Site-security firms patrol factories and paved yards at night. Their customers also want gauges read and overheating machines found on the same round. They need a wheeled security inspection robot that drives itself, watches all round as it goes, looks closely in normal and thermal images, and charges itself between patrols. Integrators buy it in fleets, add their own software and service it in their own workshops.

It must use the docks that the sites already have: 48 V, 15 A, with two spring fingers 172 and 228 mm above the floor, standing 50 mm out of the dock's face, and a magnet between them. The robot may arrive 40 mm to either side.

The maker has assembly, welding, machining and paint shops, and regular suppliers of sheet metal, castings, forgings, extrusions, rubber, plastics, metal spinning, gears, 3D prints and electronics.

| Need | Target or limit |
|---|---|
| Volume | 2,400 a year |
| Size, parked | at most 950 long, 650 wide, 1,050 mm high |
| Mass | at most 60 kg |
| Turning round | in a 1.1 m aisle |
| Speed on the level | at least 1.4 m/s |
| Stop from full speed | within 0.6 m |
| Ramp | climb 12°, and stand on it without power |
| Door sill | 35 mm |
| Close view | eye at least 1.05 m up; 300° round; 5° down to 25° up |
| Patrol | 4 h on a charge |
| Weather | IP55 |
| Pinching by moving parts above 0.5 m | at most 140 N on a hand |
| Works cost | at most €9,000, tooling spread over the first year |

# The design

**1. Load cases for a patrol**

The masses add up to an estimated 68 kg: 40 for frame, battery, electronics and body, 22 for the four corners, 6 for the moving camera mast. That is over the limit, so every load below uses 68 kg. Shared evenly, a wheel carries 68 × 9.81 / 4 = 167 N. A 12° ramp pulls with 68 × 9.81 × sin 12° = 139 N.

**2. Turning round in a 1.1 m aisle**

Steering only the front wheels fails. With a 410 mm wheelbase, 390 mm track and 50° of lock, the outer front wheel runs on a radius of √(734² + 410²) = 841 mm, a 1.7 m circle. Two driven wheels with castors turn on the spot, but castors that cross a 35 mm sill need wheels nearly as large as the driven ones, and room to swing.

So all four wheels steer. At 46° they lie on one circle, and the bumper's corner sweeps a radius of 465 mm.

Each kingpin stands over the middle of its tyre, so drive and brake forces have no lever on the steering. Scrubbing a 60 mm tyre on the spot takes about 0.8 × 167 N × 60 mm / 4 = 2 N m; the bought servo gives 10. A back-to-back pair of 7004 bearings carries the kingpin.

**3. Drive two wheels, brake four**

Inboard motors would need jointed shafts that follow 50° of steering. Motors in the wheels need only a cable through a hollow axle. The ramp asks 139 N × 0.1 m / 2 = 7 N m of each front motor, which is rated at 10. At 917°/s, a 200 mm tyre runs at 1.6 m/s.

Four motors would climb the 12° ramp nose first, but add two motors, two encoders and two drive channels. The cost aim decides for two. In return, since wet tyres grip less, the robot must climb slopes above about 11° in reverse, which loads the driven axle.

Spring-applied brakes give 3 N m at each front wheel and 10 at each rear one: 26 N m / 0.1 m = 260 N, against 139 N on the ramp.

**4. Crossing door sills**

Without springs, one wheel on a sill lifts another off the floor. Each corner therefore has two parallel arms, 110 mm long, and a bought damper. A 35 mm sill under one wheel asks about 35 / 4 = 9 mm of each corner; the arms allow 16 up and 14 down. One forged arm serves all eight places.

A cross tube runs through the frame and carries the suspension towers, so most of their moment stays out of the 2 mm frame walls.

**5. An eye above the parked height**

On a fixed mast, an eye at 1,050 mm puts the sunshade's top at 1,110, over the parked limit. One 80 mm square tube with 300 mm of stroke raises the eye from 892 to 1,192 mm. A second telescopic stage would only add guides.

Two rings of acetal pads, 120 mm apart, guide the tube. Set screws bring the total play to 0.1 mm, which is 0.1 / 120 = 0.05° at the head.

A ball screw would need a brake. A Tr16x4 screw holds the load itself, and at 375 rpm it lifts 25 mm/s. The drive can push 380 N at its peak, against 60 N of weight. Under a fixed beam or shelf, that would press 380 − 60 = 320 N on a hand. Going up, its current is therefore limited to an estimated 180 N of thrust: 180 − 60 = 120 N on a hand. Coming down, the limit is 72 N: 72 + 60 = 132 N.

**6. Two cameras on one tilting axis**

A zoom and a thermal camera sit in pods on either side of one housing, near balance. Even 20 mm off balance, 2 kg asks 0.4 N m; each stepper and 50:1 worm set gives 1.5. The worms hold position without brakes. Their wheels slip at 3 N m when someone forces the head, which is 39 N at the sunshade's end, 76 mm from the axis. A slip ring carries power and data across the pan axis, so no cable winds up over 348°.

**7. Sealing units, not the body**

A sealed body would have metres of panel joints around moving wheels. Instead the head, the mast's collar, the hubs and the electrical units are sealed, while the body sheds rain and drains.

Large panels are 3 mm formed ABS. Injection moulds for six such panels would weigh on the first year's cost; forming tools are far cheaper. ABS also weighs about 3.2 kg/m², against 7.8 for 1 mm steel.

**8. Four hours, then the dock**

A 48 V, 20 Ah pack holds 960 Wh, or 240 W for four hours. Computer, router, lidar and speaker take 80 W and open brakes 50 W. The pack lies low on a lid that unbolts from below.

Two copper bars at the fingers' heights face rearward, 34 mm inside the bumper's edge, which leaves 16 mm of finger travel. The dock's magnet closes a reed switch, so the bars are live only at the dock.

Bought parts also include the 16-beam lidar, four wide-angle cameras that look out of the mast's collar on all sides, sonars, drop sensors, safety edges and relay, and converters.

**9. Cables that must move**

Wheel cables cross to the suspension in a level span, then hang in a bow for steering. A coiled nine-core cable climbs inside the lift tube, where a plastic duct keeps it off the screw.

**How the pieces are made**

- Frame sheets, forks, trays and sheet brackets: laser-cut and mostly folded, with bends open to the press tool; the tower cheeks are stamped and the frame's tubes sawn.
- Wheel drums, covers and head base: die-cast with draft, machined only at seats, joints and holes.
- Suspension arms: forged, with eyes reamed in a jig.
- Mast tubes, head housing and pods: extruded, with screw ports or filled corners in the section; the carriers are extruded too.
- Shafts, hubs and bearing cups: turned, with seats that must align cut in one chucking.
- Body panels: formed over one-sided tools, then routed.
- Mast cover, collar and caps: moulded in ASA, which stands sunlight.
- Gaskets: cut from foam sheet on rule dies.

**Assembly and service**

1. Weld and coat the frame.
2. Build wheels and corners on the bench; raise the corners into the towers and bolt them.
3. Fit bumpers, then the equipped electronics tray.
4. Lower the finished lift into the frame; raise the battery from below.
5. Fit rear, sides, nose and visor, then decks and lidar.
6. Fit mast cover and collar, then build the head on the lift.

Side shells come off with the decks on. The battery is changed with the robot on stands.

**Check against the brief**

- Volume: the processes suit 2,400 a year; capacity not costed.
- Size: met; 822 long, 523 wide (about 572 at full steering lock), 954 high, against 950, 650 and 1,050.
- Mass: missed; estimated 68 kg. The steel frame and full sensor set are the price. The frame must change to aluminium, at a higher cost and with its welds recalculated. That saves at most two thirds of its 11 kg, or about 7 of the 8 kg needed, so other steel parts must be lightened too.
- Turning: met; 930 mm circle in a 1,100 mm aisle.
- Speed: met; 1.6 m/s against 1.4.
- Stopping: to be tested. At 260 N, 1.6² / (2 × 3.8) = 0.34 m, plus 0.16 m for 0.1 s of reaction. If power fails, lightly loaded rear tyres may skid and lengthen this. It must be tested with the power cut too; beyond 0.6 m, top speed must drop towards 1.4 m/s.
- Ramp: torque (7 of 10 N m) and holding (260 N against 139) met; grip to be tested. Steep crests look like drops to the sensors, so each site's map marks them.
- Sill: to be tested. It needs a run-up of about 0.6 m/s; from rest, only low edges are possible.
- View: met; 1,192 mm, 348°, 10° down to 30° up, against 1,050 mm, 300°, 5° and 25°.
- Patrol: to be tested.
- IP55: to be tested on each sealed case. The body lets spray in, so small units outside these cases, such as the inertial unit and the night lamps, are bought to IP65 or better. Contactor, fuse holders, charge relay, dock switch, converters, speaker and sonars are so far specified only as sealed, potted or waterproof; their suppliers must confirm at least IP55. The side lights' boards are potted from behind.
- Pinching: to be tested both ways. Coming down, 132 N leaves little margin; going up under a fixed beam or shelf, the limited current gives 180 − 60 = 120 N. The head's 3 N m passes 140 N within 21 mm of an axis, so its gaps must be tested too. Below 0.5 m, a steered tyre would press with 25 N m / 0.1 m = 250 N at the steering's peak. Its servo is therefore held to the rated 10 N m, or 100 N; scrubbing needs only 2 N m.
- Dock: the bars fit; 91 mm of clear bar between screw heads takes ±40 mm. Whether the reed switch still closes with the magnet 40 mm off centre is to be tested. The charge relay takes 20 A, but its branch is fused at 15 A, the dock's full current, and could open during a charge. A 20 A fuse, with wires to suit, must be worked out.
- Works cost: not costed. Two driven wheels, formed panels and repeated parts serve it.

The model below still has the steel frame and the other heavy steel parts. It can't be released before they are lightened, the charging fuse and its wires, the works cost and the shops' capacity are worked out, the suppliers have confirmed IP55 and the open tests are passed.

design.py (build123d, millimetres) builds the pieces and their assembly, and ends with product, the parts list, where each made piece names the folder of its shop programs. Its other words: bodies: what moves as one, the first standing still; joins: how the copies of a body hold; joints: a tree, each at 0 in the pose drawn; stops: copies that meet at the end of a range; loops: pins that close a linkage; couples: gears, screws, belts and cables; rolls: how it runs on the floor; springs: their two ends; cables: drawn only; order: each copy with the way it comes from, and how far; show: about six seconds of the product at work; along: threaded on before the wire is fixed; yearly: how many are made in a year; spec: the ratings, loads, sizes and flows of such a product; drives: what moves each axis; tools: tool points with their payload. Part 1 of 5:

FILE: design.py
"""Four-wheel-steered patrol robot with a lifting mast and a twin-pod pan-tilt head. The nose points to -x."""
from collections import defaultdict
from functools import cache
from math import cos, hypot, radians, sin, sqrt, tan

from build123d import *


# ---- Body skin
WIDTH, WALL, SEAM, BOND = 523, 3, 0.6, 0.1
BED = 0.25  # sealant under what sits on the outside of a formed panel
LEAN, EDGE_R = 8, 7
CREASE_Z, SIDE_BOW, SIDE_RIM_Y, SIDE_FRONT_X = 224, 6000, 218, -322
SHOULDER = [(-322, 324), (58, 404), (102, 404), (232, 328), (360, 324)]  # x, z of the side shell's top rim
LEDGE_SLOPE, SILL_Z, SILL_SLOPE, SILL_SCREW_Z = 22, 76, 30, 103
ARCH = [(-119, 70), (-83, 203), (83, 199), (116, 70)]  # outward from the axle, z
SCOOP_HALF, SCOOP_FLOOR_Y = 52, 252
STRIP_X, STRIP_Z, STRIP_L, STRIP_W, STRIP_RAKE = 207, 240, 128, 10, 3
NOSE_REACH, NOSE_CREASE_Z, NOSE_BOW, NOSE_LEDGE_Z, NOSE_LOW_Z = 392, 166, 1400, 228, 100
NOSE_CORNER = (-379, 185, NOSE_CREASE_Z)
VISOR_REACH, VISOR_LOW_Z, VISOR_TOP_Z, VISOR_CORNER = 373, 233, 414, (-322, 213, 324)
BAND_SCREW = (48, 416)  # x, z
REAR_REACH, REAR_CREASE_Z, REAR_BOW, REAR_LOW_Z, REAR_TOP_Z = 377, 200, 2500, 92, 412
REAR_CORNER, REAR_CORNER_TURN, CORNER_SCREW = (355, 250, CREASE_Z), 14, (227, 301)
PILLAR_X, PILLAR_Y, PILLAR_Z, PILLAR_SCREW = 326, 192, 330, (209, 368)
HATCH_W, HATCH_H, HATCH_T, HATCH_Z, HATCH_SINK = 165, 88, 1.5, 311, 4.6
HATCH_LIP = (30, 10, 60)  # width, length and angle of the finger lip
HATCH_FOAM_T = 4
CONTACT_L, CONTACT_W, CONTACT_T, CONTACT_X, CONTACT_ZS, CONTACT_PITCH = 130, 16, 3, 368, (172, 228), 100
FLAP_W, FLAP_H, FLAP_Z, FLAP_SINK = 150, 44, 196, 3
SONAR_D, REAR_SONAR, NOSE_SONAR = 22, (149, 208), (210, 221)  # y, z
REAR_SONAR_X, NOSE_SONAR_X, SONAR_POD_D, SONAR_POD_L, SONAR_POD_DRAFT = 370, -360, 34, 30, 12
DECK_TOP, DECK_PEAK_X, DECK_ARC, DECK_CROWN, DECK_EDGE_R = 487, 35, 1925, 900, 14
DECK_HEM_Z, DECK_HALF, DECK_FRONT, DECK_REAR, DECK_DRAFT, DECK_SEAM_X = 428, 224, -376, 362, 3, 170
LIDAR_X, HUMP_Z, HUMP_FRONT, HUMP_REAR, HUMP_HALF, HUMP_SLOPES = -95, 505, -205, -10, 82, (32, 11)
FIN_TIP = (322, 190, 452)
BUTTON_X, BUTTON_Z, MOUND_SLOPE = 132, 488, 22
LIDAR_WAY_D, BUTTON_HOLE, PEDESTAL_HOLES = 36, 22.3, [(u, v) for u in (-44, 44) for v in (-44, 44)]
PEDESTAL_DOWELS = [(22, 44), (-22, -44)]  # the lidar goes back as it was calibrated
TAIL_L, TAIL_W, TAIL_Z = 92, 12, 432
MAST_X, MAST_SEAT_Z, MAST_SEAT_RAKE = 244, 477, 6
COVER_FOOT, COVER_TOP = (460, 65.5, 70, -4.5), (665, 57, 58, 0)  # z, half length, half width, middle
COLLAR_HALF, COLLAR_CUT, COLLAR_CREASE_Z, COLLAR_EAVE_Z, COLLAR_TOP = (102, 112), (41, 50), 697, 755, 765
LENS_TOP, LENS_EAR = 721, (30, 27.5)  # an ear's half width at its foot and its top
COLLAR_FOAM_W, COLLAR_FOAM_T, COLLAR_GAP = 5, 3, 2.2  # the seal under the cap: its width, and its height free and squeezed
CAP_LOW = COLLAR_CREASE_Z + COLLAR_GAP
FLOOR_SEAL_GRIP = 2  # the foam on the bowl's floor is cut so much inside the guide tube's outline
COLLAR_TUCK, CAMERA_Z, CAMERA_TAB, WARNING_Z, WINDOW_D, MICROPHONE_Y = 30, 730, (72, 82), 695, 16, 28
LIDAR_D, LIDAR_H, LIDAR_CAP_D, PEDESTAL_H, LIDAR_PCD = 109, 80, 150, 10, 88
PEDESTAL_RIM = [(76, 0), (76, 2), (68, PEDESTAL_H)]  # radius, z
BUMPER_REACH, BUMPER_Z, BUMPER_BAR, BUMPER_EDGE = {-1: 417, 1: 405}, 81, (15, 20, 2), 30
BUMPER_STRAIGHT, BUMPER_R, BUMPER_SWEEP, BUMPER_END = 170, 60, 18, 38
EDGE_H, EDGE_FOOT, EDGE_FLARE = 26, (3, 16), 12  # the safety edge's height, its foot's depth and height, and the depth at which it is full
EDGE_WALL = 1.5

# ---- Wheels
AXLE_X, TRACK_Y, TYRE_R, TYRE_HALF, WHEEL_PCD = 205, 195, 100, 30, 124
RIM_R, RIM_DRAFT, RIM_FLANGE_R, DRUM_BACK, DRUM_WEB, DRUM_LIP, DRUM_FACE = 80, 0.8, 84, -27, -24, 19.5, 20
MOTOR_D, MOTOR_SPAN = 114, (-18, 14)
WHEEL_BEARING, WHEEL_BEARING_AT = (17, 35, 10), (-24, 17)
AXLE_END, AXLE_STEP, AXLE_THREAD, AXLE_FLATS, AXLE_SEAT, AXLE_SEAT_FLAT = -68, -37.5, 16, 13, 20, 8.8
AXLE_BORE, AXLE_BORE_END, LEAD_WAY_D, LEAD_WAY_AT = 10, 12, 8, 7
STATOR_HUB, STATOR_HUB_SPAN = (28, 12.5), (-14, 16)  # its diameter and flat, which carry the front brake and the encoder
BRAKE_PINS, FRONT_BRAKE, REAR_BRAKE = (52, 6), (71, 4), (94, 6)  # a brake's diameter, and where its back lies
WHEEL_CABLE = {-1: 8, 1: 4}  # front: motor, brake and encoder; rear: brake

# ---- Steering and suspension
FORK_IN, FORK_OUT, FORK_T, FORK_W, FORK_BOSS, FORK_TOP, KINGPIN_PCD = 38, 36, 8, 40, 50, 212, 33
STEERING_STOP, STEERING_STOP_X = (6, 30), 38  # the fork's edge meets this pin at 52.7 degrees
KING_BEARING, KING_SEAT_Z, KINGPIN_TOP, SERVO_SHAFT = (20, 42, 12), 225, 256, 10
CARRIER_SIDE, CARRIER_LOW, CARRIER_HIGH, CARRIER_WAY, LUG_W = 57, 221, 258, 38.5, 32
THREAD_RELIEF, BORE_GROOVE, KEYWAY, LUG_BACK = (18.4, 2), (44.5, 1.85), (3, 6.4), 14
NEMA23, NEMA23_PILOT = 47.14, 38.1  # hole square and pilot of the NEMA 23 flange
PIVOT_X, PIVOT_ZS, ARM_L, ARM_H, ARM_END, ARM_W, PIN_D, BUSH_D = 47, (232, 292), 110, 20, 11, 55, 8, 10
LUG_X = AXLE_X - PIVOT_X - ARM_L
SLEEVE_D, SLEEVE_L, ROOT_BUSH_D, TOWER_HOLE = 10, 65, 12, 6.4
DAMPER_ON_ARM, DAMPER_TOP, SPRING_SEAT, ARM_SWING = 70, (75, 334), 20, (-7.3, 8.4)

# ---- Frame
TUB_END, TUB_HALF, TUB_LOW, FRAME_Z, TUB_FLANGE, TUB_T, FLANGE_HOLE_Y = 312, 90, 85, 280, 116, 2, 104
EAR_Z, EAR_Y, UPPER_BRACKET_Y, BRACKET_REACH, BRACKET_W, BRACKET_T = 155, 150, 110, 36, 24, 4
PAN_RIM, TOWER_W, CHEEK_T = 110, 66, 3
OUTRIGGER, OUTRIGGER_L, OUTRIGGER_ZS, SIDE_BRACKET_X = (40, 30, 2), 140, (140, 256), 292
RIVET_NUT_HOLE, RIVET_NUT_HEAD = 7, 1
TRAY_SPAN, TRAY_HALF, TRAY_T, TRAY_BOLT_XS, TRAY_PORT_X, TRAY_PORT_Z, GROMMET_D = (-290, 180), 140, 2, (-245, -28, 171), 80, 385, 32
TRAY_Z = FRAME_Z + TRAY_T
HUMP_SKIRT = (6.4, 3.6, 220)  # where the hump lifts the deck over the tray's walls: angle ahead of the peak, height, radius
BATTERY, BATTERY_X, BATTERY_PORT_X, STRAP_STUDS = (270, 145, 150), -75, -165, (298, 36)
BATTERY_PAD_L = 2 * (BATTERY_X - BATTERY_PORT_X) - GROMMET_D - 4
BAY, BAY_BOLTS, BAY_LID_T = (320, 156), (342, 120), 3
BUMPER_BOLTS, BUMPER_PLATE_T = [(u, v) for u in (-106, -82) for v in (-60, 60)], 6
STAND_FEET = [(u, v) for u in (-35, 35) for v in (-122, 122)]
CONTROL_BOARD, CONTROL_AT, CONTROL_HOLES, BOARD_T, STANDOFF_H = (80, 100), (42, -68), (70, 90), 1.6, 10
CONTROL_PLUGS = {"supply": (30, -25), "lift": (30, -8), "limits": (30, 10), "stop": (30, 29), "lamps": (-30, -22), "bus": (-30, 2), "sensors": (-30, 24),
                 "head": (-14, -42), "dock": (14, 42)}
BOARD_BOX, BOX_BOSS_H, BOX_SCREWS, BOX_LUGS = (96, 116, 40), 8, (88, 108), [(-55, -10), (55, 28)]
BOX_SOCKET, BOX_SOCKET_HOLE = (-4, 11), 8.2  # M8 to IEC 61076-2-104: its ends, from the lid's underside
SWITCH_ROW_X, SOCKET_SCREW_Y, SOCKET_LEAF_X, SOCKET_HOLE = 329, 7, 343, 16.2
BEAM, BEAM_TOP, BEAM_PORTS = (44, 20, 2), 454, [(-18, -4), (18, -4)]
DROP_DIP, DROP_LEAF, DROP_BEND_Z, DROP_BOLTS = 16, 25, {-1: 143, 1: 110}, [(-40, -11), (40, -11)]
ANTENNA_AT = (-110, 398)  # x, z
LIGHT_BOARD, LIGHT_LEAD_X = (122, 14), -55

# ---- Lift
LIFT_SIDE, LIFT_LOW, LIFT_TOP, LIFT_STROKE, LIFT_PORTS = 80, 312, 772, 300, 66
GUIDE_SIDE, GUIDE_WALL, GUIDE_TOP, GUIDE_PORTS, GUIDE_LAND = 92, 3, 760, (96, 64), 49
WIPER_T, WIPER_GAP, WIPER_LIP, SLEEVE_HOLE = 1.2, 1, 6, 8.5
FOOT_T, FOOT_BOLTS, NUT_PLATE_T = 8, [(u, side * FLANGE_HOLE_Y) for u in (-50, 50) for side in (-1, 1)], 6
GUIDE_LOW = FRAME_Z + FOOT_T
PAD, PAD_ZS, PAD_PLAY, PAD_SCREW_PITCH, PEG_D, PEG_PITCH = (56, 24, 2.7), (626, 746), 0.05, 40, 6, 16
LEAD_X, LEAD, COIL_X, BELL_LOW, LEAD_BEARING, LEAD_NUT_PITCH = -18, 4, 18, 230, (10, 30, 14), 38
DUCT_D, DUCT_WALL, DUCT_SEAT, DUCT_TOP, LIFT_CABLE = 35, 1, 4, 745, 5.5
REST_LEG_HOLES, REST_TOP_HOLES = [(-30, -24), (30, -24)], [(-25, 60), (25, 60)]

# ---- Head
HEAD_PLATE, HEAD_PLATE_T, HEAD_BOLTS, BASE_SIDE, BASE_STEP, BASE_TOP = 104, 6, 86, 92, 792, 824
BASE_LOW = LIFT_TOP + HEAD_PLATE_T
HOUSING, HOUSING_LOW, HOUSING_WALL, HEAD_COVER_T, COVER_SCREWS = (116, 110, 115), 830, 5, 2, (98, 103)
HOUSING_Z = HOUSING_LOW + HOUSING[2] / 2
TILT_Z, POD_Y, POD, POD_WALL, POD_CAP, POD_SCREWS = 892, 104, (104, 88, 95), 3, 12, (76, 83)
SHADE_HALF, SHADE_LOW, SHADE_TOP, SHADE_T, SHADE_SCREWS = 76, 16, 60, 1.5, [(-32, 26), (32, 26)]
SHADE_POSTS, SHADE_POST_L = [(-30, 0), (30, 0)], SHADE_TOP - SHADE_T - POD[2] / 2
CUP_GROOVE, TILT_SLOT, FLAT_W, HUB_BORE, HUB_FLANGE = (33.3, 1.3), (30, 8), 6, 24, (42, 8)
HEAD_BEARING, CUP_D, CUP_FLANGE, CUP_PCD, HUB_PCD, HEAD_BORE, SHAFT_FLAT = (20, 32, 10), 40, 56, 47, 34, 12, 9.2
SHAFT_SEAL, CUP_FLANGE_T, CUP_END = (24, 30, 4), 3, 13.5
BEARING_AT = SHAFT_SEAL[2] - CUP_FLANGE_T  # from the housing's outer face
BEARING_END = BEARING_AT + HEAD_BEARING[2]
CUP_SEAL, HUB_SEAL = (37.6, 1.5, 3.5), (22.4, -2.2, -0.7)  # floor and sides of the grooves for O-rings 37 x 1.5 and 22 x 1
WORM_CENTRES, WORM_RATIO, WORM_PLANE, MOTOR_FACE_X, NEMA14, NEMA14_PILOT = 27, 50, 16, -28, 26, 22  # hole square and pilot of the NEMA 14 face
SPINDLE_TOP, SPINDLE_GROOVE, TILT_SHAFT_HALF, OUTLET_D = 867, (21.6, 2), 71, 8  # groove for a 21 x 1.5 O-ring
BASE_LEAD_IN = 0.6  # for the spindle's O-ring
SLIP_RING, DRIVE_PIN, DRIVE_PIN_Z = (22, 4), (3, 20), 870  # how far the slip ring reaches into the spindle and above it; the pin that turns it
PAN_RANGE, TILT_RANGE, DOWEL_D, STOP_PIN_L = (-174, 174), (-10, 30), 4, 8
PAN_STOP, TILT_STOP_R, TILT_STOP_PAST = 32, 31, 9  # the pins meet 1 to 2 degrees past each end of the ranges
PAN_WORM = (WORM_CENTRES, HOUSING_LOW + BEARING_END + WORM_PLANE)  # y, z
TILT_WORM = (-HOUSING[1] / 2 + BEARING_END + WORM_PLANE, TILT_Z + WORM_CENTRES)
MOTOR_PLATE_T, MOTOR_PLATE_FOOT_Y, MOTOR_PLATE_STAY_Z, WORM_PLATE_X, WORM_PLATE_T = 6, 26, 924, 22, 4
WORM_BUSH, WORM_POSTS, HEAD_WAY_D, HEAD_WAY_Z = (6, 8, 12, 5), [(-27, 850), (27, 877), (24, 930), (-6, 930)], 22, 885
WORM_DOWEL, WORM_DOWELS = (6, 55), [(-33, 861), (10, 920)]
HEAD_BOARD, HEAD_BOARD_HOLES, HEAD_BOARD_Z, SWITCH_AT, SWITCH_HOLES = (84, 90), (74, 80), 889, (28, 905), [(-12, -12), (12, 12)]
HEAD_PLUGS = {"lift": (0, -23), "pan": (-26, 13), "tilt": (26, 13), "zoom": (-13, -38), "switch": (0, -38), "thermal": (13, -38)}
CAMERA_SCREWS = [(-25, 0), (25, 0)]

# ---- Fits, seals and fasteners
PRESS, SLIP = 0.02, 0.02  # bearing seats are N7, journals g6; shoulders and circlips take the thrust
# Pins are tight in holes that are reamed under size
DOWEL_SEAT, STEERING_STOP_SEAT, WORM_DOWEL_SEAT, DRIVE_PIN_SEAT = (d - 0.03 for d in (DOWEL_D, STEERING_STOP[0], WORM_DOWEL[0], DRIVE_PIN[0]))
FOAM_T, FOAM_GAP, GASKET_T, GASKET_GAP = 4.2, 3, 1.5, 1  # both foams are squeezed by about 30 %
PITCH = {3: 0.5, 4: 0.7, 5: 0.8, 6: 1, 12: 1.5, 16: 1.5}
CLEAR = {3: 3.4, 4: 4.5, 5: 5.5, 6: 6.6}
SHEET_T, CLINCH = 2, {4: (5.4, 7.9, 2), 5: (6.4, 8.7, 2), 6: (8.7, 11, 4)}  # self-clinching nuts: hole, outside, height


# ---- Shapes that several pieces share
ON_BASE = (Align.CENTER, Align.CENTER, Align.MIN)
X, Y, Z = Vector(1, 0, 0), Vector(0, 1, 0), Vector(0, 0, 1)
BOTH = (-1, 1)


def slope(angle):
    return tan(radians(angle))


def square(a, b=None):
    """The four corners of an a x b pattern."""
    return [(i * a / 2, k * (b or a) / 2) for i in BOTH for k in BOTH]


def circle_of(d, count, start=0):
    return [(d / 2 * cos(radians(start + k * 360 / count)), d / 2 * sin(radians(start + k * 360 / count))) for k in range(count)]


def mirrored(half):
    """An outline from its half on the plus side of the first coordinate."""
    return [*half, *[(-p[0], *p[1:]) for p in reversed(half) if p[0]]]


def level(z):
    return Plane.XY.offset(z)


def across(y):
    """The x-z plane at y; it faces -y."""
    return Plane.XZ.offset(-y)


def outline(points, plane=Plane.XY):
    """A polygon; a third number rounds that corner."""
    turn = sum(a[0] * b[1] - a[1] * b[0] for a, b in zip(points, [*points[1:], points[0]]))
    with BuildSketch(plane) as sketch:
        Polygon(*[p[:2] for p in (points if turn > 0 else points[::-1])], align=None)
        for p in points:
            if len(p) > 2 and p[2]:
                fillet(sketch.vertices().sort_by_distance((p[0], p[1], 0))[0], p[2])
    return sketch.sketch


def pad(w, h, r=0, plane=Plane.XY, at=(0, 0)):
    return outline([(at[0] + i * w / 2, at[1] + k * h / 2, r) for i, k in ((-1, -1), (1, -1), (1, 1), (-1, 1))], plane)


def oblong(length, width, plane=Plane.XY):
    with BuildSketch(plane) as sketch:
        SlotOverall(length, width)
    return sketch.sketch


def turned(profile, mode=Mode.ADD):
    """Revolves (radius, z) corners about z."""
    revolve(outline(profile, Plane.XZ), Axis.Z, mode=mode)


def rod(d, z0, z1, at=((0, 0),), plane=Plane.XY, mode=Mode.ADD):
    with Locations(*[plane.location * Pos(u, v, min(z0, z1)) for u, v in at]):
        Cylinder(d / 2, abs(z1 - z0), align=ON_BASE, mode=mode)


def bore(d, z0, z1, at=((0, 0),), plane=Plane.XY):
    rod(d, z0, z1, at, plane, Mode.SUBTRACT)


def cone(d0, d1, z0, z1, at=((0, 0),), plane=Plane.XY, mode=Mode.ADD):
    with Locations(*[plane.location * Pos(u, v, z0) for u, v in at]):
        Cone(d0 / 2, d1 / 2, z1 - z0, align=ON_BASE, mode=mode)


def block(x0, x1, y0, y1, z0, z1, mode=Mode.ADD):
    with Locations(((x0 + x1) / 2, (y0 + y1) / 2, (z0 + z1) / 2)):
        Box(abs(x1 - x0), abs(y1 - y0), abs(z1 - z0), mode=mode)


def facet(a, b, c, out):
    """The plane through three points that faces the way out."""
    normal = (Vector(b) - Vector(a)).cross(Vector(c) - Vector(a))
    return Plane(a, z_dir=normal if normal.dot(out) > 0 else -normal)


def other_side(plane):
    (x, y, z), (a, b, c) = plane.origin, plane.z_dir
    return Plane((x, -y, z), z_dir=(a, -b, c))


def behind(planes, inset=0):
    """All that lies at least inset behind each of the planes."""
    with BuildPart() as room:
        Box(1300, 1300, 1300)
        for plane in planes:
            split(bisect_by=plane.offset(-inset), keep=Keep.BOTTOM)
    return room.part


def ridges(part, least):
    """The edges at which a body folds by least degrees or more, but for those on its back."""
    found, box = [], part.bounding_box()
    backs = [f for f in part.faces() if f.geom_type == GeomType.PLANE and min(f.bounding_box().size) < 1e-3
             and min(abs(c - v) for end in (box.min, box.max) for c, v in zip(f.center(), end)) < 1e-3]
    sides = defaultdict(list)
    for face in part.faces():
        for edge in face.edges():
            sides[edge].append(face)
    for edge, faces in sides.items():
        if len(faces) == 2 and not any(f in backs for f in faces):
            if faces[0].normal_at(edge @ 0.5).get_angle(faces[1].normal_at(edge @ 0.5)) >= least:
                found.append(edge)
    return found


def octagon(z, half_x, half_y, cut_x, cut_y, inset=0):
    """A rectangle with cut corners, drawn in by inset."""
    slant = hypot(cut_x, cut_y)
    shrink = 1 - inset * (cut_x + cut_y - slant) / (cut_x * cut_y)
    a, b, u, v = half_x - inset, half_y - inset, cut_x * shrink, cut_y * shrink
    return outline(mirrored([(a - u, -b), (a, v - b), (a, b - v), (a - u, b)]), level(z))


def strip(path, thickness, radius, plane):
    """The section of a bent sheet that lies to the left of path."""
    points = [Vector(*p) for p in path]
    ways = [(b - a).normalized() for a, b in zip(points, points[1:])]
    near, far = [], []
    for point, before, after in zip(points, [ways[0], *ways], [*ways, ways[-1]]):
        turn, left = before.cross(after).Z, Z.cross(before + after) / (1 + before.dot(after))
        radii = (0, 0) if abs(turn) < 1e-9 else (radius + thickness, radius) if turn > 0 else (radius, radius + thickness)
        near.append((point.X, point.Y, radii[0]))
        far.append((point.X + left.X * thickness, point.Y + left.Y * thickness, radii[1]))
    return outline(near + far[::-1], plane)


def facing(point, way):
    return Plane(Vector(point), z_dir=way)


def tap(size, depth, at, plane):
    """Blind tapped holes into the face that lies in plane."""
    bore(size, -depth, 0, at, plane)
    bore(size - PITCH[size], -depth - 2 * PITCH[size], 0, at, plane)


def countersink(size, depth, at, plane):
    """Holes for ISO 10642 heads in the face that lies in plane."""
    bore(CLEAR[size], -depth, 0, at, plane)
    cone(CLEAR[size], 2.24 * size, (CLEAR[size] - 2.24 * size) / 2, 0, at, plane, Mode.SUBTRACT)


def clinch_holes(size, spots):
    """Each spot lies on the side of the sheet that the screw comes from."""
    for spot in spots:
        bore(CLINCH[size][0], -SHEET_T, 0, plane=spot)


def marked(at, plane):
    return [Plane(plane.location * Pos(*p)) for p in at]


def ring(inner, outer, z0, z1, mode=Mode.ADD):
    turned([(inner / 2, z0), (outer / 2, z0), (outer / 2, z1), (inner / 2, z1)], mode)


def flatted(d, flat, z0, z1, both=False):
    """A round with a flat toward +y, or with flats toward both ends of x."""
    with BuildPart() as shape:
        rod(d, z0, z1)
        block(*((-flat, flat, -d, d) if both else (-d, d, -d, flat)), z0, z1, Mode.INTERSECT)
    return shape.part


def hexagon(flats, z):
    return outline(circle_of(flats / cos(radians(30)), 6), level(z))


# ---- Body skin: each form is the outer surface, or with an inset of one wall the surface of its forming tool
def flank(reach, crease_z, bow, heading, inset, belt=0):
    """A face of the body that looks toward heading: bowed in plan, leaning in above and below its crease, which a belt may blunt."""
    tip = bow - inset / cos(radians(LEAN))
    centre = heading * (reach - bow)
    with BuildPart() as body:
        profile = [(tip - abs(z - crease_z) * slope(LEAN), z) for z in sorted({0, crease_z - belt / 2, crease_z + belt / 2, 600})]
        revolve(outline([(0, 0), *profile, (0, 600)], Plane(centre, x_dir=-heading, z_dir=(-heading).cross(Z))), Axis(centre, Z))
    return body.part


def on_flank(reach, crease_z, bow, heading, along, z, inset=0):
    """The tangent plane of a flank, along to the right of its middle as seen from outside."""
    radius = bow - inset / cos(radians(LEAN)) - abs(z - crease_z) * slope(LEAN)
    out = (heading * sqrt(radius**2 - along**2) + Z.cross(heading) * along) / radius
    return Plane(heading * (reach - bow) + out * radius + Z * z, x_dir=Z.cross(out), z_dir=out + Z * slope(LEAN if z > crease_z else -LEAN))


SIDE = (WIDTH / 2, CREASE_Z, SIDE_BOW, Y)
NOSE = (NOSE_REACH, NOSE_CREASE_Z, NOSE_BOW, -X)
VISOR = (VISOR_REACH + (VISOR_LOW_Z - 50) * slope(LEAN), 50, NOSE_BOW, -X)
REAR = (REAR_REACH, REAR_CREASE_Z, REAR_BOW, X)
HATCH_SEAT = on_flank(*REAR, 0, HATCH_Z).offset(-HATCH_SINK)
FLAP_SEAT = on_flank(*NOSE, 0, FLAP_Z).offset(-FLAP_SINK)
CONTACT_SEAT = Plane((CONTACT_X, 0, sum(CONTACT_ZS) / 2), x_dir=Y, z_dir=X)
MAST_SEAT = Plane((MAST_X, 0, MAST_SEAT_Z), x_dir=(1, 0, -slope(MAST_SEAT_RAKE)), z_dir=(slope(MAST_SEAT_RAKE), 0, 1))
REAR_CORNERS = [Plane(REAR_CORNER, z_dir=(1, slope(REAR_CORNER_TURN), way * slope(LEAN))) for way in BOTH]
CORNER_SEAT = facing(Axis((0, *CORNER_SCREW), X).intersect(REAR_CORNERS[1]), REAR_CORNERS[1].z_dir)
CORNER_SEATS = {-1: other_side(CORNER_SEAT), 1: CORNER_SEAT}
SILL_SEATS = {side: on_flank(*SIDE[:3], Y * side, 0, SILL_SCREW_Z) for side in BOTH}


def ledge(a, b):
    """The side shell's top, which falls outward from the rim between a and b."""
    return facet((a[0], SIDE_RIM_Y, a[1]), (b[0], SIDE_RIM_Y, b[1]), (a[0], SIDE_RIM_Y + 10, a[1] - 10 * slope(LEDGE_SLOPE)), Z)


def recess(w, h, seat, inset):
    """A shallow pocket with 30 degree sides on a flat seat."""
    spreads = [(up, inset * slope(15) + up / slope(30)) for up in (0, 14)]
    loft([pad(w + 2 * s, h + 2 * s, 6 + s, seat.offset(up - inset)) for up, s in spreads], ruled=True, mode=Mode.SUBTRACT)


@cache
def side_form(inset):
    ledges = [ledge(a, b) for a, b in zip(SHOULDER, SHOULDER[1:])]
    sill = Plane((0, SIDE_RIM_Y, SILL_Z), z_dir=(0, slope(SILL_SLOPE), -1))
    fore, aft = (-SCOOP_HALF, SCOOP_FLOOR_Y + 1, CREASE_Z), (SCOOP_HALF, SCOOP_FLOOR_Y - 2, CREASE_Z)
    brow = (-SCOOP_HALF, 246.5, 290), (SCOOP_HALF, 241, 323)
    with BuildPart() as scoop:
        add(behind([Plane(fore, z_dir=(-1, -2.5, 0)), Plane(aft, z_dir=(1, -2.5, 0)), facet(*brow, Vector(brow[0]) + (0, 4, 8), -Y)], -inset))
        add(behind([facet(fore, aft, brow[1], Y), facet(fore, aft, (0, 248.5, 132), Y)], inset), mode=Mode.SUBTRACT)
    with BuildPart() as form:
        block(SIDE_FRONT_X - 20, 400, SIDE_RIM_Y - 12, 300, 20, 500)
        add(flank(*SIDE, inset), mode=Mode.INTERSECT)
        add(behind([*ledges[:2], sill, *REAR_CORNERS], inset), mode=Mode.INTERSECT)
        add(behind([-p for p in ledges[2:]], -inset), mode=Mode.SUBTRACT)
        fillet(ridges(form.part, 40), EDGE_R - inset)
        add(scoop.part, mode=Mode.SUBTRACT)
    return form.part


def side_openings():
    """Wheel arches and light slots, seen along y."""
    arches = [outline([(end * (AXLE_X + u), z, 8 * (z > 100)) for u, z in ARCH], across(300)) for end in BOTH]
    slots = [oblong(STRIP_L + 1, STRIP_W + 1.4, Plane((end * STRIP_X, 300, STRIP_Z), x_dir=(1, 0, -end * slope(STRIP_RAKE)), z_dir=-Y)) for end in BOTH]
    return arches + slots


@cache
def make_right_shell():
    with BuildPart() as shell:
        add(side_form(0))
        block(SIDE_FRONT_X, 400, SIDE_RIM_Y + BOND, 300, 0, 500, Mode.INTERSECT)
        add(side_form(WALL), mode=Mode.SUBTRACT)
        for opening in side_openings():
            extrude(opening, 100, mode=Mode.SUBTRACT)
        for seat in (CORNER_SEAT, SILL_SEATS[1]):
            bore(4, -WALL - 1, 0, plane=seat)
    return shell.part


def make_left_shell():
    with BuildPart() as shell:
        mirror(make_right_shell(), Plane.XZ)
    return shell.part


@cache
def visor_form(inset):
    corner = Plane(VISOR_CORNER, z_dir=(-1, 0.5, slope(LEAN)))
    with BuildPart() as form:
        block(-420, -290, -236, 236, VISOR_LOW_Z - 20, VISOR_TOP_Z + 20)
        add(flank(*VISOR, inset), mode=Mode.INTERSECT)
        add(behind([corner, other_side(corner)], inset), mode=Mode.INTERSECT)
        fillet(ridges(form.part, 15), 80 - inset)
    return form.part


def make_visor():
    with BuildPart() as visor:
        add(visor_form(0))
        block(-420, -280, SEAM - SIDE_RIM_Y, SIDE_RIM_Y - SEAM, VISOR_LOW_Z, VISOR_TOP_Z, Mode.INTERSECT)
        add(visor_form(WALL), mode=Mode.SUBTRACT)
    return visor.part


NOSE_SEAM = [on_flank(*SIDE, -SIDE_FRONT_X, z).origin for z in (90, CREASE_Z, 316)]
NOSE_CHEEKS = [facet(NOSE_SEAM[1], end, NOSE_CORNER, -X) for end in NOSE_SEAM[::2]]
NOSE_SONAR_SEATS = [facing((NOSE_SONAR_X, side * NOSE_SONAR[0], NOSE_SONAR[1]), -X) for side in BOTH]  # in half-sunk pods, so that both look along the lane


@cache
def nose_form(inset):
    brow = Plane(on_flank(*NOSE, 0, NOSE_LEDGE_Z).origin, z_dir=(-1, 0, 1))
    wing = facet(NOSE_SEAM[2], (-372, 178, 238), (-360, 168, 246), Z)
    chin = Plane((-NOSE_REACH + 10, 0, NOSE_LOW_Z + 6), z_dir=(-slope(12), 0, -1))
    flare, wall = 2 * SONAR_POD_L * slope(SONAR_POD_DRAFT), 2 * inset * slope(45 - SONAR_POD_DRAFT / 2)
    scoop, boss = SONAR_POD_D + 1 + wall, SONAR_POD_D - wall
    with BuildPart() as pod:
        turned([(0, 0), (boss / 2, 0, WALL + 1 - inset), ((boss + flare) / 2, -SONAR_POD_L), (0, -SONAR_POD_L)])
    with BuildPart() as form:
        block(-420, SIDE_FRONT_X + 12, -290, 290, 50, 345)
        add(flank(*NOSE, inset), mode=Mode.INTERSECT)
        add(behind([*NOSE_CHEEKS, *map(other_side, NOSE_CHEEKS), chin], inset), mode=Mode.INTERSECT)
        fillet(ridges(form.part, 50), EDGE_R - inset)
        add(behind([-brow, -wing, -other_side(wing)], -inset), mode=Mode.SUBTRACT)
        fillet(ridges(form.part, 50), WALL + 1 - inset)
        add(visor_form(inset - WALL - BOND))
        block(-420, SIDE_FRONT_X + 10, -290, 290, 50, 340, Mode.INTERSECT)
        for seat in NOSE_SONAR_SEATS:
            cone(scoop, scoop + flare, 0, SONAR_POD_L, plane=seat.offset(-inset), mode=Mode.SUBTRACT)
            add(seat.offset(-inset) * pod.part)
    return form.part


def nose_openings():
    """The visor's cut-out and the drop sensors' window, seen along x."""
    face = Plane.YZ.offset(-420)
    return [outline(mirrored([(58, 240, 7), (72, 251, 7), (160, 251, 8), (226, 322, 7), (226, 350)]), face), pad(140, 30, 7, face, (0, 131))]


def make_nose():
    with BuildPart() as nose:
        add(with_flap_seat(0))
        block(-420, SIDE_FRONT_X - SEAM, -290, 290, 60, 330, Mode.INTERSECT)
        add(with_flap_seat(WALL), mode=Mode.SUBTRACT)
        for opening in nose_openings():
            extrude(opening, 120, mode=Mode.SUBTRACT)
        for seat in NOSE_SONAR_SEATS:
            bore(SONAR_D, -5, 1, plane=seat)
    return nose.part


def with_flap_seat(inset):
    with BuildPart() as form:
        add(nose_form(inset))
        recess(FLAP_W + 1, FLAP_H + 1, FLAP_SEAT, inset)
    return form.part


@cache
def rear_form(inset):
    pillar = [Plane((PILLAR_X, PILLAR_Y, PILLAR_Z), z_dir=way) for way in ((-1, 0, 0), (-1, -1.2, 0))]
    pillar.append(Plane((PILLAR_X, PILLAR_Y, PILLAR_Z + 8), z_dir=(-1, 0, -1.3)))
    with BuildPart() as form:
        block(PILLAR_X - 14, 420, -SIDE_RIM_Y - 20, SIDE_RIM_Y + 20, REAR_LOW_Z - 20, REAR_TOP_Z + 20)
        add(flank(*REAR, inset, 50), mode=Mode.INTERSECT)
        add(behind([*REAR_CORNERS, *map(other_side, REAR_CORNERS)], inset), mode=Mode.INTERSECT)
        for planes in (pillar, map(other_side, pillar)):
            add(behind(planes, -inset), mode=Mode.SUBTRACT)
        recess(HATCH_W + 1, HATCH_H + 1, HATCH_SEAT, inset)
        recess(CONTACT_L + 6, CONTACT_ZS[1] - CONTACT_ZS[0] + CONTACT_W + 6, CONTACT_SEAT, inset)
    return form.part


def rear_openings():
    """The notch over the bumper's bracket and the opening behind the hatch, seen along x."""
    face = Plane.YZ.offset(300)
    return [outline(mirrored([(125, REAR_LOW_Z - 10), (100, 116, 8)]), face), pad(HATCH_W - 36, HATCH_H - 24, 7, face, (0, HATCH_Z))]


CONTACT_SCREWS, CONTACT_HOLE = mirrored([(CONTACT_PITCH / 2, z) for z in CONTACT_ZS]), 6.5


def make_rear_panel():
    with BuildPart() as panel:
        add(rear_form(0))
        block(300, 420, -SIDE_RIM_Y + SEAM, SIDE_RIM_Y - SEAM, REAR_LOW_Z, REAR_TOP_Z, Mode.INTERSECT)
        add(rear_form(WALL), mode=Mode.SUBTRACT)
        for opening in rear_openings():
            extrude(opening, 120, mode=Mode.SUBTRACT)
        bore(SONAR_D, 300, 420, [(side * REAR_SONAR[0], REAR_SONAR[1]) for side in BOTH], Plane.YZ)
        bore(CLEAR[4], 300, 420, mirrored([PILLAR_SCREW]), Plane.YZ)
        bore(CONTACT_HOLE, 300, 420, CONTACT_SCREWS, Plane.YZ)
    return panel.part


@cache
def deck_vault(inset):
    """All below the deck's top, which is arched along the robot and crowned across it."""
    ribs = []
    for turn in range(-18, 19, 4):
        with BuildSketch(Plane((DECK_PEAK_X, 0, DECK_TOP - DECK_ARC), x_dir=Y, z_dir=(1, 0, -slope(turn)))) as rib:
            with BuildLine():
                crown = [((DECK_CROWN - inset) * sin(radians(a)), DECK_ARC - DECK_CROWN + (DECK_CROWN - inset) * cos(radians(a))) for a in range(-18, 19, 4)]
                Spline(crown)
                Polyline(crown[-1], (crown[-1][0], DECK_ARC - 300), (crown[0][0], DECK_ARC - 300), crown[0])
            make_face()
        ribs.append(rib.sketch)
    with BuildPart() as vault:
        loft(ribs)
    return vault.part


def deck_plan(z, inset):
    grow = (DECK_HEM_Z - z) * slope(DECK_DRAFT) - inset
    with BuildSketch(level(z)) as plan:
        Rectangle(1000, 2 * (DECK_HALF + grow))
        for reach, bow in ((DECK_FRONT, -640), (DECK_REAR, 1700)):
            with Locations(Pos(reach - bow, 0) * Rot(0, 0, 90)):
                Circle(abs(bow) + grow, mode=Mode.INTERSECT)
        fillet(plan.vertices().group_by(Axis.X)[0], 40 + grow)
        fillet(plan.vertices().group_by(Axis.X)[-1], 20 + grow)
    return plan.sketch


@cache
def deck_form(inset):
    fin = [Plane(FIN_TIP, z_dir=way) for way in ((0.02, 0, 1), (0, 1, 1), (1, 0, 1))] + [Plane(Vector(FIN_TIP) - Y * 7, z_dir=(0, -0.4, 1))]
    with BuildPart() as hump:
        spreads = [(z, *[(HUMP_Z - z - inset / cos(radians(fall))) / slope(fall) for fall in HUMP_SLOPES]) for z in (452, HUMP_Z - inset)]
        loft([outline(mirrored([(HUMP_HALF + s, HUMP_FRONT - s, 45 + s), (HUMP_HALF + s, HUMP_REAR + tail, 45 + s)]), level(z).rotated((0, 0, -90)))
              for z, s, tail in spreads], ruled=True)
        fillet(hump.edges().group_by(Axis.Z)[-1], 20 - inset)
    with BuildPart() as fins:
        block(195, 345, 140, 210, 430 - inset, 470)
        add(behind(fin, inset), mode=Mode.INTERSECT)
        fillet(ridges(fins.part, 15), EDGE_R - inset)
        mirror(about=Plane.XZ)
    with BuildPart() as form:
        loft([deck_plan(z, inset) for z in (305, 500)], ruled=True)
        add(deck_vault(inset), mode=Mode.INTERSECT)
        fillet(ridges(form.part, 40), DECK_EDGE_R - inset)
        add(hump.part)
        add(fins.part)
        spreads = [(down, down / slope(MOUND_SLOPE) - inset * slope(MOUND_SLOPE / 2)) for down in (12, 0)]
        cone(*[50 + 2 * s for _, s in spreads], BUTTON_Z - inset - 12, BUTTON_Z - inset, [(BUTTON_X, 0)])
        seat = 2 * COVER_FOOT[2] + 1
        loft([pad(seat + 2 * s, seat + 2 * s, 14 + s, MAST_SEAT.offset(-inset - down)) for down, s in spreads], ruled=True)
    return form.part


# The decks' lower edges and their seam, seen from the side
FRONT_HEM = [(-400, 411), (-295, 411), (-100, DECK_HEM_Z), (66, DECK_HEM_Z), (128, 389)]
DECK_SEAM = [(128, 389), (DECK_SEAM_X, 426), (DECK_SEAM_X, 520)]
REAR_HEM = [(128, 389), (232, 328), (320, 325.5), (320 + 92.5 * slope(MAST_SEAT_RAKE), 418), (390 + 92.5 * slope(MAST_SEAT_RAKE), 418 - 70 * slope(MAST_SEAT_RAKE))]


def deck_part(side_view):
    with BuildPart() as deck:
        add(deck_form(0))
        extrude(outline(side_view, Plane.XZ), 300, both=True, mode=Mode.INTERSECT)
        add(deck_form(WALL), mode=Mode.SUBTRACT)
    return deck.part


def make_front_deck():
    with BuildPart() as deck:
        add(deck_part([*FRONT_HEM, *DECK_SEAM[1:], (-400, 520)]))
        bore(LIDAR_WAY_D, 470, 520, [(LIDAR_X, 0)])
        bore(6, 470, 520, [(LIDAR_X + u, v) for u, v in PEDESTAL_HOLES + PEDESTAL_DOWELS])
        bore(BUTTON_HOLE, 470, 520, [(BUTTON_X, 0)])  # IEC 60947-5-1 cut-out
    return deck.part


DECK_SCREWS = [(u, side * v) for u, v in REST_TOP_HOLES for side in BOTH]
TAIL_SEAT = Plane((DECK_REAR - (TAIL_Z - DECK_HEM_Z) * slope(DECK_DRAFT) + BOND, 0, TAIL_Z), Y, (1, 0, slope(DECK_DRAFT)))


def mast_way():
    return pad(110, 106, 8, level(440), (MAST_X, 0))


def make_rear_deck():
    with BuildPart() as deck:
        add(deck_part([*[(x + SEAM, z) for x, z in DECK_SEAM[::-1]], *REAR_HEM[1:], (400, 520)]))
        extrude(mast_way(), 60, mode=Mode.SUBTRACT)
        bore(5, -5, 1, DECK_SCREWS, MAST_SEAT)
        bore(5, -6, 1, plane=TAIL_SEAT)
    return deck.part


def make_seam_strip():
    """Stuck under the rear deck, it laps under the front one."""
    with BuildPart() as lap:
        block(DECK_SEAM_X - 10, DECK_SEAM_X + 10, -205, 205, DECK_HEM_Z, 520)
        add(deck_form(WALL), mode=Mode.INTERSECT)
        add(deck_form(WALL + 2), mode=Mode.SUBTRACT)
    return lap.part


def make_side_band():
    """Tinted glazing between the shell's shoulder and the deck; x and y are the robot's x and z."""
    front = lambda z: (VISOR_CORNER[0] + 6 + (z - VISOR_CORNER[2]) * slope(LEAN), z)
    with BuildPart() as band:
        extrude(outline([front(317), *[(x, z - 10) for x, z in SHOULDER[1:3]], (134, 376), (134, 392), *[(x, z + 4) for x, z in FRONT_HEM[3:0:-1]], front(VISOR_TOP_Z)]), WALL)
        bore(CLEAR[4], 0, WALL, [BAND_SCREW])
    return band.part


def bracket_section():
    lean = 26 * slope(LEAN)
    return outline([(-BRACKET_REACH - 8, 0), (0, 0, 1), (-lean, 26), (-lean - 3, 26), (-3.6, BRACKET_T, 2), (-BRACKET_REACH - 8, BRACKET_T)], Plane.XZ)


BRACKET_PILOT_Z = OUTRIGGER_ZS[0] - OUTRIGGER[1] / 2 - RIVET_NUT_HEAD - SILL_SEATS[1].offset(-WALL - BOND).origin.Z
BRACKET_PILOT = facing((-BRACKET_PILOT_Z * slope(LEAN), 0, BRACKET_PILOT_Z), (1, 0, slope(LEAN)))


def make_shell_bracket():
    with BuildPart() as bracket:
        extrude(bracket_section(), BRACKET_W / 2, both=True)
        bore(CLEAR[6], 0, BRACKET_T, [(-BRACKET_REACH, 0)])  # wide for its M5, so that the seams can be set
        bore(2.8, -BRACKET_T, 0, plane=BRACKET_PILOT)  # at the sill it takes a screw, elsewhere it keys the glue
    return bracket.part


PANEL_LUG = (18, 20, 16)


def make_panel_lug():
    with BuildPart() as lug:
        block(-PANEL_LUG[0], 0, -5, PANEL_LUG[1] - 5, -PANEL_LUG[2] / 2, PANEL_LUG[2] / 2)
        bore(2.8, -PANEL_LUG[0], 0, plane=Plane.YZ)
    return lug.part


HATCH_MAGNETS = [*square(HATCH_W - 24, 60), *square(HATCH_W - 24, 20)]
HATCH_PINS = square(HATCH_W - 44, HATCH_H - 32)  # they locate it in the corners of the opening


def make_hatch():
    (wide, long, turn), root = HATCH_LIP, -HATCH_H / 2 - 2.5
    with BuildPart() as hatch:
        extrude(pad(HATCH_W, HATCH_H, 6), HATCH_T)
        lip = [(root - long * cos(radians(turn)), long * sin(radians(turn))), (root, 0), (root + 5, 0)]
        extrude(strip(lip, HATCH_T, HATCH_T, Plane.YZ), wide / 2, both=True)
    return hatch.part


def make_hatch_gasket():
    """It is narrow and thin, so that about half of the magnets' pull squeezes it by a quarter."""
    with BuildPart() as gasket:
        extrude(pad(HATCH_W - 4, HATCH_H - 4, 6), HATCH_FOAM_T)
        extrude(pad(HATCH_W - 11, HATCH_H - 11, 2.5), HATCH_FOAM_T, mode=Mode.SUBTRACT)
    return gasket.part


def make_nose_flap():
    with BuildPart() as flap:
        extrude(pad(FLAP_W, FLAP_H, 6), WALL)
    return flap.part


def make_charging_contact():
    with BuildPart() as bar:
        extrude(pad(CONTACT_L, CONTACT_W), CONTACT_T)
        countersink(4, CONTACT_T, [(side * CONTACT_PITCH / 2, 0) for side in BOTH], level(CONTACT_T))
    return bar.part


def make_strip_lens():
    with BuildPart() as lens:
        loft([oblong(STRIP_L + 10 - less, STRIP_W + 10 - less, level(z)) for z, less in ((-1.8, 0), (0, 0.2))])
        loft([oblong(STRIP_L - less, STRIP_W - less, level(z)) for z, less in ((0, 0), (4.5, 0.4))])
        loft([oblong(STRIP_L - less, STRIP_W - less, level(z)) for z, less in ((-1.8, 3.2), (2.7, 3.7))], mode=Mode.SUBTRACT)
    return lens.part


def make_lidar_pedestal():
    with BuildPart() as pedestal:
        turned([(LIDAR_WAY_D / 2, 0), *PEDESTAL_RIM, (LIDAR_WAY_D / 2, PEDESTAL_H)])
        countersink(4, PEDESTAL_H, PEDESTAL_HOLES, level(PEDESTAL_H))
        countersink(4, PEDESTAL_H, circle_of(LIDAR_PCD, 4), -Plane.XY)
        bore(DOWEL_SEAT, 0, PEDESTAL_H, PEDESTAL_DOWELS)
    return pedestal.part


def make_lidar_cap():
    rim = LIDAR_CAP_D / 2
    rib = [(46.9, 4.9, 0.6), (46.8, 0), (45.4, 0), (45.3, 5.2, 0.6)]  # bonded to the lidar
    with BuildPart() as cap:
        turned([(0, 9), (40, 9, 150), (rim - 0.2, 1, 2), (rim, -3), (rim - 2.2, -3), (rim - 2.4, -1.2, 0.8), *rib, (32, 6.5, 100), (0, 6.5)])
    return cap.part


def bumper_path(out=0):
    """The bumper's line in plan, out from the middle of its bar; it faces +x."""
    turn, r = radians(BUMPER_SWEEP), BUMPER_R + out
    knee = BUMPER_STRAIGHT + r * tan(turn / 2)
    end = (r * cos(turn) - BUMPER_R - BUMPER_END * sin(turn), BUMPER_STRAIGHT + r * sin(turn) + BUMPER_END * cos(turn))
    return [(end[0], -end[1]), (out, -knee), (out, knee), end]


def bumper_band(inner, outer, height, mode=Mode.ADD):
    extrude(strip(bumper_path(outer), outer - inner, BUMPER_R + inner, Plane.XY), height / 2, both=True, mode=mode)


def make_bumper_bar():
    deep, high, wall = BUMPER_BAR
    with BuildPart() as bar:
        bumper_band(-deep / 2, deep / 2, high)
        bumper_band(wall - deep / 2, deep / 2 - wall, high - 2 * wall, Mode.SUBTRACT)
    return bar.part


def bumper_ends():
    """The two end faces of the bar."""
    turn = radians(BUMPER_SWEEP)
    return [Plane((*bumper_path()[k], 0), x_dir=Z, z_dir=(-sin(turn), side * cos(turn), 0)) for k, side in ((0, -1), (-1, 1))]


def make_safety_edge():
    """A hollow rubber profile with closed ends. It switches after 3 mm, and lies flat after 25."""
    back, (foot, neck) = BUMPER_BAR[0] / 2, EDGE_FOOT
    skin = [(neck / 2, 0, 0), (neck / 2, foot, 0), (EDGE_H / 2, EDGE_FLARE, 5), (EDGE_H / 2, BUMPER_EDGE, 5)]
    chamber = [(neck / 2 - 2, foot, 0), *[(half - EDGE_WALL, min(deep, BUMPER_EDGE - EDGE_WALL), r - EDGE_WALL) for half, deep, r in skin[2:]]]
    with BuildPart() as edge:
        for section, short, mode in ((skin, 0, Mode.ADD), (chamber, EDGE_WALL, Mode.SUBTRACT)):
            first, last = (end.offset(-short) for end in bumper_ends()[::-1])
            with BuildLine() as line:
                FilletPolyline(first.origin, *[(*p, 0) for p in bumper_path()[2:0:-1]], last.origin, radius=BUMPER_R)
            sweep(outline(mirrored([(half, back + deep, r) for half, deep, r in section]), first), line.wire(), mode=mode)
    return edge.part

def make_bar_plug():
    deep, high, wall = BUMPER_BAR
    with BuildPart() as bung:
        extrude(pad(high, deep, 1), 2)
        chamfer(bung.edges().group_by(Axis.Z)[-1], 0.6)
        extrude(pad(high - 2 * wall, deep - 2 * wall), -10)  # its ribs aren't drawn
        extrude(pad(high - 4 * wall, deep - 4 * wall), -10, mode=Mode.SUBTRACT)
    return bung.part


def make_bumper_bracket():
    """Two splay out to each bar; the second is the first turned over. Stands go under their bolted ends when the robot is raised."""
    back = -BUMPER_BAR[0] / 2
    with BuildPart() as bracket:
        extrude(outline([(back, 78), (back, 110), (-72, 76, 20), (-118, 76, 8), (-118, 44, 8), (-66, 44, 20)]), BUMPER_PLATE_T)
        bore(CLEAR[6], 0, BUMPER_PLATE_T, BUMPER_BOLTS)
    return bracket.part


# ---- Frame
def bracket_place(face, along, z):
    """A shell bracket's bonded leg points up above a panel's crease, and down below it."""
    seat = on_flank(*face, along, z, WALL + BOND)
    return Plane(seat.origin, x_dir=seat.x_dir.cross(Z), z_dir=Z if z > face[1] else -Z).location


def bracket_hole(place):
    return (place * Pos(-BRACKET_REACH, 0, 0)).position


def bumper_place(end):
    return Pos(end * (BUMPER_REACH[end] - BUMPER_EDGE - BUMPER_BAR[0] / 2), 0, BUMPER_Z) * Rot(0, 0, 90 - 90 * end)


UPPER_BRACKETS = {end: [bracket_place(face, side * UPPER_BRACKET_Y, FRAME_Z) for side in BOTH] for end, face in ((-1, VISOR), (1, REAR))}
LOWER_BRACKETS = {end: [bracket_place(face, side * EAR_Y, EAR_Z + BRACKET_T) for side in BOTH] for end, face in ((-1, NOSE), (1, REAR))}
UNDER_OUTRIGGERS = [z - OUTRIGGER[1] / 2 - RIVET_NUT_HEAD for z in OUTRIGGER_ZS]
SIDE_BRACKETS = {side: [bracket_place((*SIDE[:3], Y * side), along, z) for along, z in
                        ((0, UNDER_OUTRIGGERS[0]), *mirrored([(SIDE_BRACKET_X, UNDER_OUTRIGGERS[1] - BRACKET_T)]))] for side in BOTH}
SILL_HOLE, CORNER_HOLE = (bracket_hole(place).Y - TUB_HALF for place in SIDE_BRACKETS[1][:2])
FLOOR_NUTS = [tuple((bumper_place(end) * Pos(*p)).position)[:2] for end in BOTH for p in BUMPER_BOLTS]
BAY_NUTS = [(BATTERY_X + u, v) for u, v in square(*BAY_BOLTS)]
MAST_BOLTS = [(MAST_X + u, v) for u, v in FOOT_BOLTS]
TRAY_BOLTS = [(x, side * FLANGE_HOLE_Y) for x in TRAY_BOLT_XS for side in BOTH]


def on_tray(x, y, turn=0):
    return Pos(x, y, TRAY_Z) * Rot(0, 0, turn)


def on_bulkhead(end, y, z):
    return Plane((end * (TUB_END + TUB_T), y, z), x_dir=Z, z_dir=X * end).location


def on_wall(side, x, z):
    return Plane((x, side * (TRAY_HALF - TRAY_T), z), x_dir=Z, z_dir=-Y * side).location


def drop_bracket_place(end):
    return Pos(end * (TUB_END + TUB_T), 0, DROP_BEND_Z[end]) * Rot(0, 0, 90 - 90 * end)


def drop_bracket_threads(end):
    return marked(DROP_BOLTS, Plane(drop_bracket_place(end) * Plane.YZ.location))


# Bought units in cases with two lugs: length, width, height; what carries them (0 the tray, -1 and 1 the bulkheads, or a bracket); their places
UNITS = {
    "Wheel drive": ((86, 150, 32), 0, [on_tray(-240, 0)]),
    "Contactor": ((40, 50, 52), 0, [on_tray(-172, -90)]),
    "Main fuse": ((40, 70, 36), 0, [on_tray(-172, 79)]),
    "Computer": ((120, 136, 52), 0, [on_tray(-78, 0)]),
    "Router": ((80, 70, 28), 0, [on_tray(42, 74, 90)]),
    "Inertial unit": ((24, 30, 14), 0, [on_tray(42, 2, 90)]),
    "Converter 24 V": ((60, 56, 30), 0, [on_tray(128, -88)]),
    "Converter 12 V": ((60, 56, 30), 0, [on_tray(128, 88)]),
    "Brake converter": ((40, 50, 21), 0, [on_wall(-1, -240, 340)]),
    "Safety relay": ((70, 45, 50), 0, [on_tray(128, 0)]),
    "Steering junction": ((30, 60, 24), 0, [on_wall(1, 135, 340)]),
    "Lamp junction": ((30, 60, 24), 0, [on_wall(-1, 135, 340)]),
    "Sensor junction": ((30, 84, 24), 0, [on_wall(1, 25, 340)]),
    "Night lamp": ((22, 36, 40), -1, [Pos(-329, side * 58, FRAME_Z) for side in BOTH]),
    "Drop sensor": ((18, 34, 21), "bracket", [Rot(0, DROP_DIP, 0) * Plane((SHEET_T, side * 36, DROP_LEAF - 10), Z, X).location for side in BOTH]),
    "Speaker": ((60, 60, 26), -1, [on_bulkhead(-1, 0, 210)]),
    "Main switch": ((22, 48, 44), 1, [Pos(SWITCH_ROW_X, -38, FRAME_Z)]),
    "Fuse box": ((22, 50, 40), 1, [Pos(SWITCH_ROW_X, 39, FRAME_Z)]),
    "Charge relay": ((30, 30, 26), 1, [on_bulkhead(1, 0, 235)]),
    "Climate sensor": ((24, 44, 22), 1, [on_bulkhead(1, 0, 165)]),
}
LUG_T, LUG_OUT = 3, 7


def lug_holes(unit, z=0):
    (_, width, _), _, places = UNITS[unit]
    return [(place * Pos(0, side * (width / 2 + LUG_OUT), z)) for place in places for side in BOTH]


def unit_threads(carrier):
    """The M4 holes that the tray or a bulkhead needs for its units."""
    return [Plane(spot) for unit in UNITS if UNITS[unit][1] == carrier for spot in lug_holes(unit)]


PAN_THREADS = [facing((x, y, TUB_LOW), -Z) for x, y in FLOOR_NUTS + BAY_NUTS]


def flange_threads(side):
    return {size: marked([(x, y) for x, y in bolts if y * side > 0], level(FRAME_Z)) for size, bolts in ((6, MAST_BOLTS), (5, TRAY_BOLTS))}


def make_belly_pan():
    with BuildPart() as pan:
        path = [(-TUB_HALF, PAN_RIM), (-TUB_HALF, TUB_LOW), (TUB_HALF, TUB_LOW), (TUB_HALF, PAN_RIM)]
        extrude(strip(path, TUB_T, TUB_T, Plane.YZ), TUB_END, both=True)
        extrude(pad(*BAY, 6, level(TUB_LOW), (BATTERY_X, 0)), TUB_T, mode=Mode.SUBTRACT)
        clinch_holes(6, PAN_THREADS)
    return pan.part


def tube_way(z, plane=Plane.XY):
    return pad(OUTRIGGER[0] + 0.3, OUTRIGGER[1] + 0.3, 4, plane, (0, z))


def make_right_frame_side():
    top = FRAME_Z - TUB_T
    with BuildPart() as wall:
        extrude(strip([(TUB_HALF, PAN_RIM), (TUB_HALF, top), (TUB_FLANGE, top)], TUB_T, TUB_T, Plane.YZ), TUB_END, both=True)
        extrude(tube_way(OUTRIGGER_ZS[1], across(TUB_HALF)), TUB_T, mode=Mode.SUBTRACT)
        for size, spots in flange_threads(1).items():
            clinch_holes(size, spots)
    return wall.part


def make_left_frame_side():
    with BuildPart() as wall:
        mirror(make_right_frame_side(), Plane.XZ)
    return wall.part


def bulkhead_threads(end):
    brackets = [(bracket_hole(place), z) for places, z in ((UPPER_BRACKETS, FRAME_Z), (LOWER_BRACKETS, EAR_Z)) for place in places[end]]
    return {5: [facing((hole.X, hole.Y, z), Z) for hole, z in brackets], 4: unit_threads(end) + drop_bracket_threads(end)}


def bulkhead(end):
    """It closes the tub; its top flange and its two ears carry the end panels."""
    def shelf(y0, y1, z, reach):
        side_view = Plane((0, end * y1, 0), x_dir=X * end, z_dir=-Y * end)
        extrude(strip([(TUB_END + reach, z), (TUB_END, z), (TUB_END, z - 12)], TUB_T, TUB_T, side_view), y1 - y0)
    with BuildPart() as plate:
        half = [(TUB_HALF + 6, TUB_LOW), (164, 128), (164, EAR_Z - 10), (130, EAR_Z - 10), (130, 138, 3), (122, 138, 3), (122, FRAME_Z - 10)]
        extrude(outline(mirrored(half), Plane.YZ.offset(end * (TUB_END + TUB_T / 2))), TUB_T / 2, both=True)
        shelf(-122, 122, FRAME_Z, 28)
        shelf(130, 164, EAR_Z, 40)
        shelf(-164, -130, EAR_Z, 40)
        for size, spots in bulkhead_threads(end).items():
            clinch_holes(size, spots)
    return plate.part


def make_front_bulkhead():
    return bulkhead(-1)


def make_rear_bulkhead():
    return bulkhead(1)


def make_drop_bracket():
    """Its leaf aims two sensors over the bumper; their beams meet the floor 660 ahead of the front axle, or 550 behind the rear one."""
    tip = (DROP_LEAF * sin(radians(DROP_DIP)), DROP_LEAF * cos(radians(DROP_DIP)))
    with BuildPart() as bracket:
        extrude(strip([tip, (0, 0), (0, -18)], SHEET_T, SHEET_T, Plane.XZ), 70, both=True)
        bore(CLEAR[4], 0, SHEET_T, DROP_BOLTS, Plane.YZ)
        clinch_holes(4, unit_threads("bracket"))
    return bracket.part


SOCKET_SCREWS, SOCKET_FOOT_Z = [(SWITCH_ROW_X, side * SOCKET_SCREW_Y) for side in BOTH], FRAME_Z + LUG_T
SOCKET_SEAT = Plane((SOCKET_LEAF_X, 0, HATCH_Z), x_dir=Z, z_dir=X)


def make_socket_bracket():
    """It holds the charge socket behind the hatch, and stands on the inner lugs of main switch and fuse box."""
    with BuildPart() as bracket:
        path = [(SWITCH_ROW_X - 9, SOCKET_FOOT_Z), (SOCKET_LEAF_X, SOCKET_FOOT_Z), (SOCKET_LEAF_X, HATCH_Z + 14)]
        extrude(strip(path, SHEET_T, SHEET_T, Plane.XZ), 13, both=True)
        fillet(bracket.edges().filter_by(Axis.X).group_by(Axis.Z)[-1], 4)
        bore(CLEAR[4], 0, SHEET_T, SOCKET_SCREWS, level(SOCKET_FOOT_Z))
        bore(SOCKET_HOLE, -SHEET_T, 0, plane=SOCKET_SEAT)
    return bracket.part


def frame_tube(length, hole=None):
    wide, high, wall = OUTRIGGER
    with BuildPart() as tube:
        extrude(pad(wide, high, 2 * wall, Plane.XZ), -length)
        extrude(pad(wide - 2 * wall, high - 2 * wall, wall, Plane.XZ), -length, mode=Mode.SUBTRACT)
        if hole:
            bore(RIVET_NUT_HOLE, -high, 0, [(0, hole)])
    return tube.part


CROSS_TUBE_L = 2 * (TUB_HALF + OUTRIGGER_L)


def make_cross_tube():
    """It runs through the tub, so that the towers' moment doesn't reach its walls."""
    return frame_tube(CROSS_TUBE_L)


def make_outrigger():
    return frame_tube(OUTRIGGER_L, CORNER_HOLE)


def make_sill_outrigger():
    return frame_tube(OUTRIGGER_L, SILL_HOLE)


TOWER_PINS = [*[(PIVOT_X, z) for z in PIVOT_ZS], DAMPER_TOP]


def make_tower_cheek():
    """With an outer cheek, it carries the arms and dampers of one side; x and y are the robot's x and z."""
    with BuildPart() as cheek:
        extrude(outline(mirrored([(32, 133, 4), (32, 175, 20), (62, 215, 10), (62, 295, 20), (88, 322, 8), (88, 348, 8), (55, 348, 8), (28, 305, 10)])), CHEEK_T)
        for z in OUTRIGGER_ZS:
            extrude(tube_way(z), CHEEK_T, mode=Mode.SUBTRACT)
        bore(TOWER_HOLE, 0, CHEEK_T, mirrored(TOWER_PINS))
        bore(36, 0, CHEEK_T, [(0, 205)])
    return cheek.part


def make_outer_cheek():
    """The same blank, reamed after welding. The sleeves slide through it, so that the cheeks' spacing is no fit."""
    with BuildPart() as cheek:
        add(make_tower_cheek())
        bore(SLEEVE_D, 0, CHEEK_T, mirrored(TOWER_PINS))
    return cheek.part
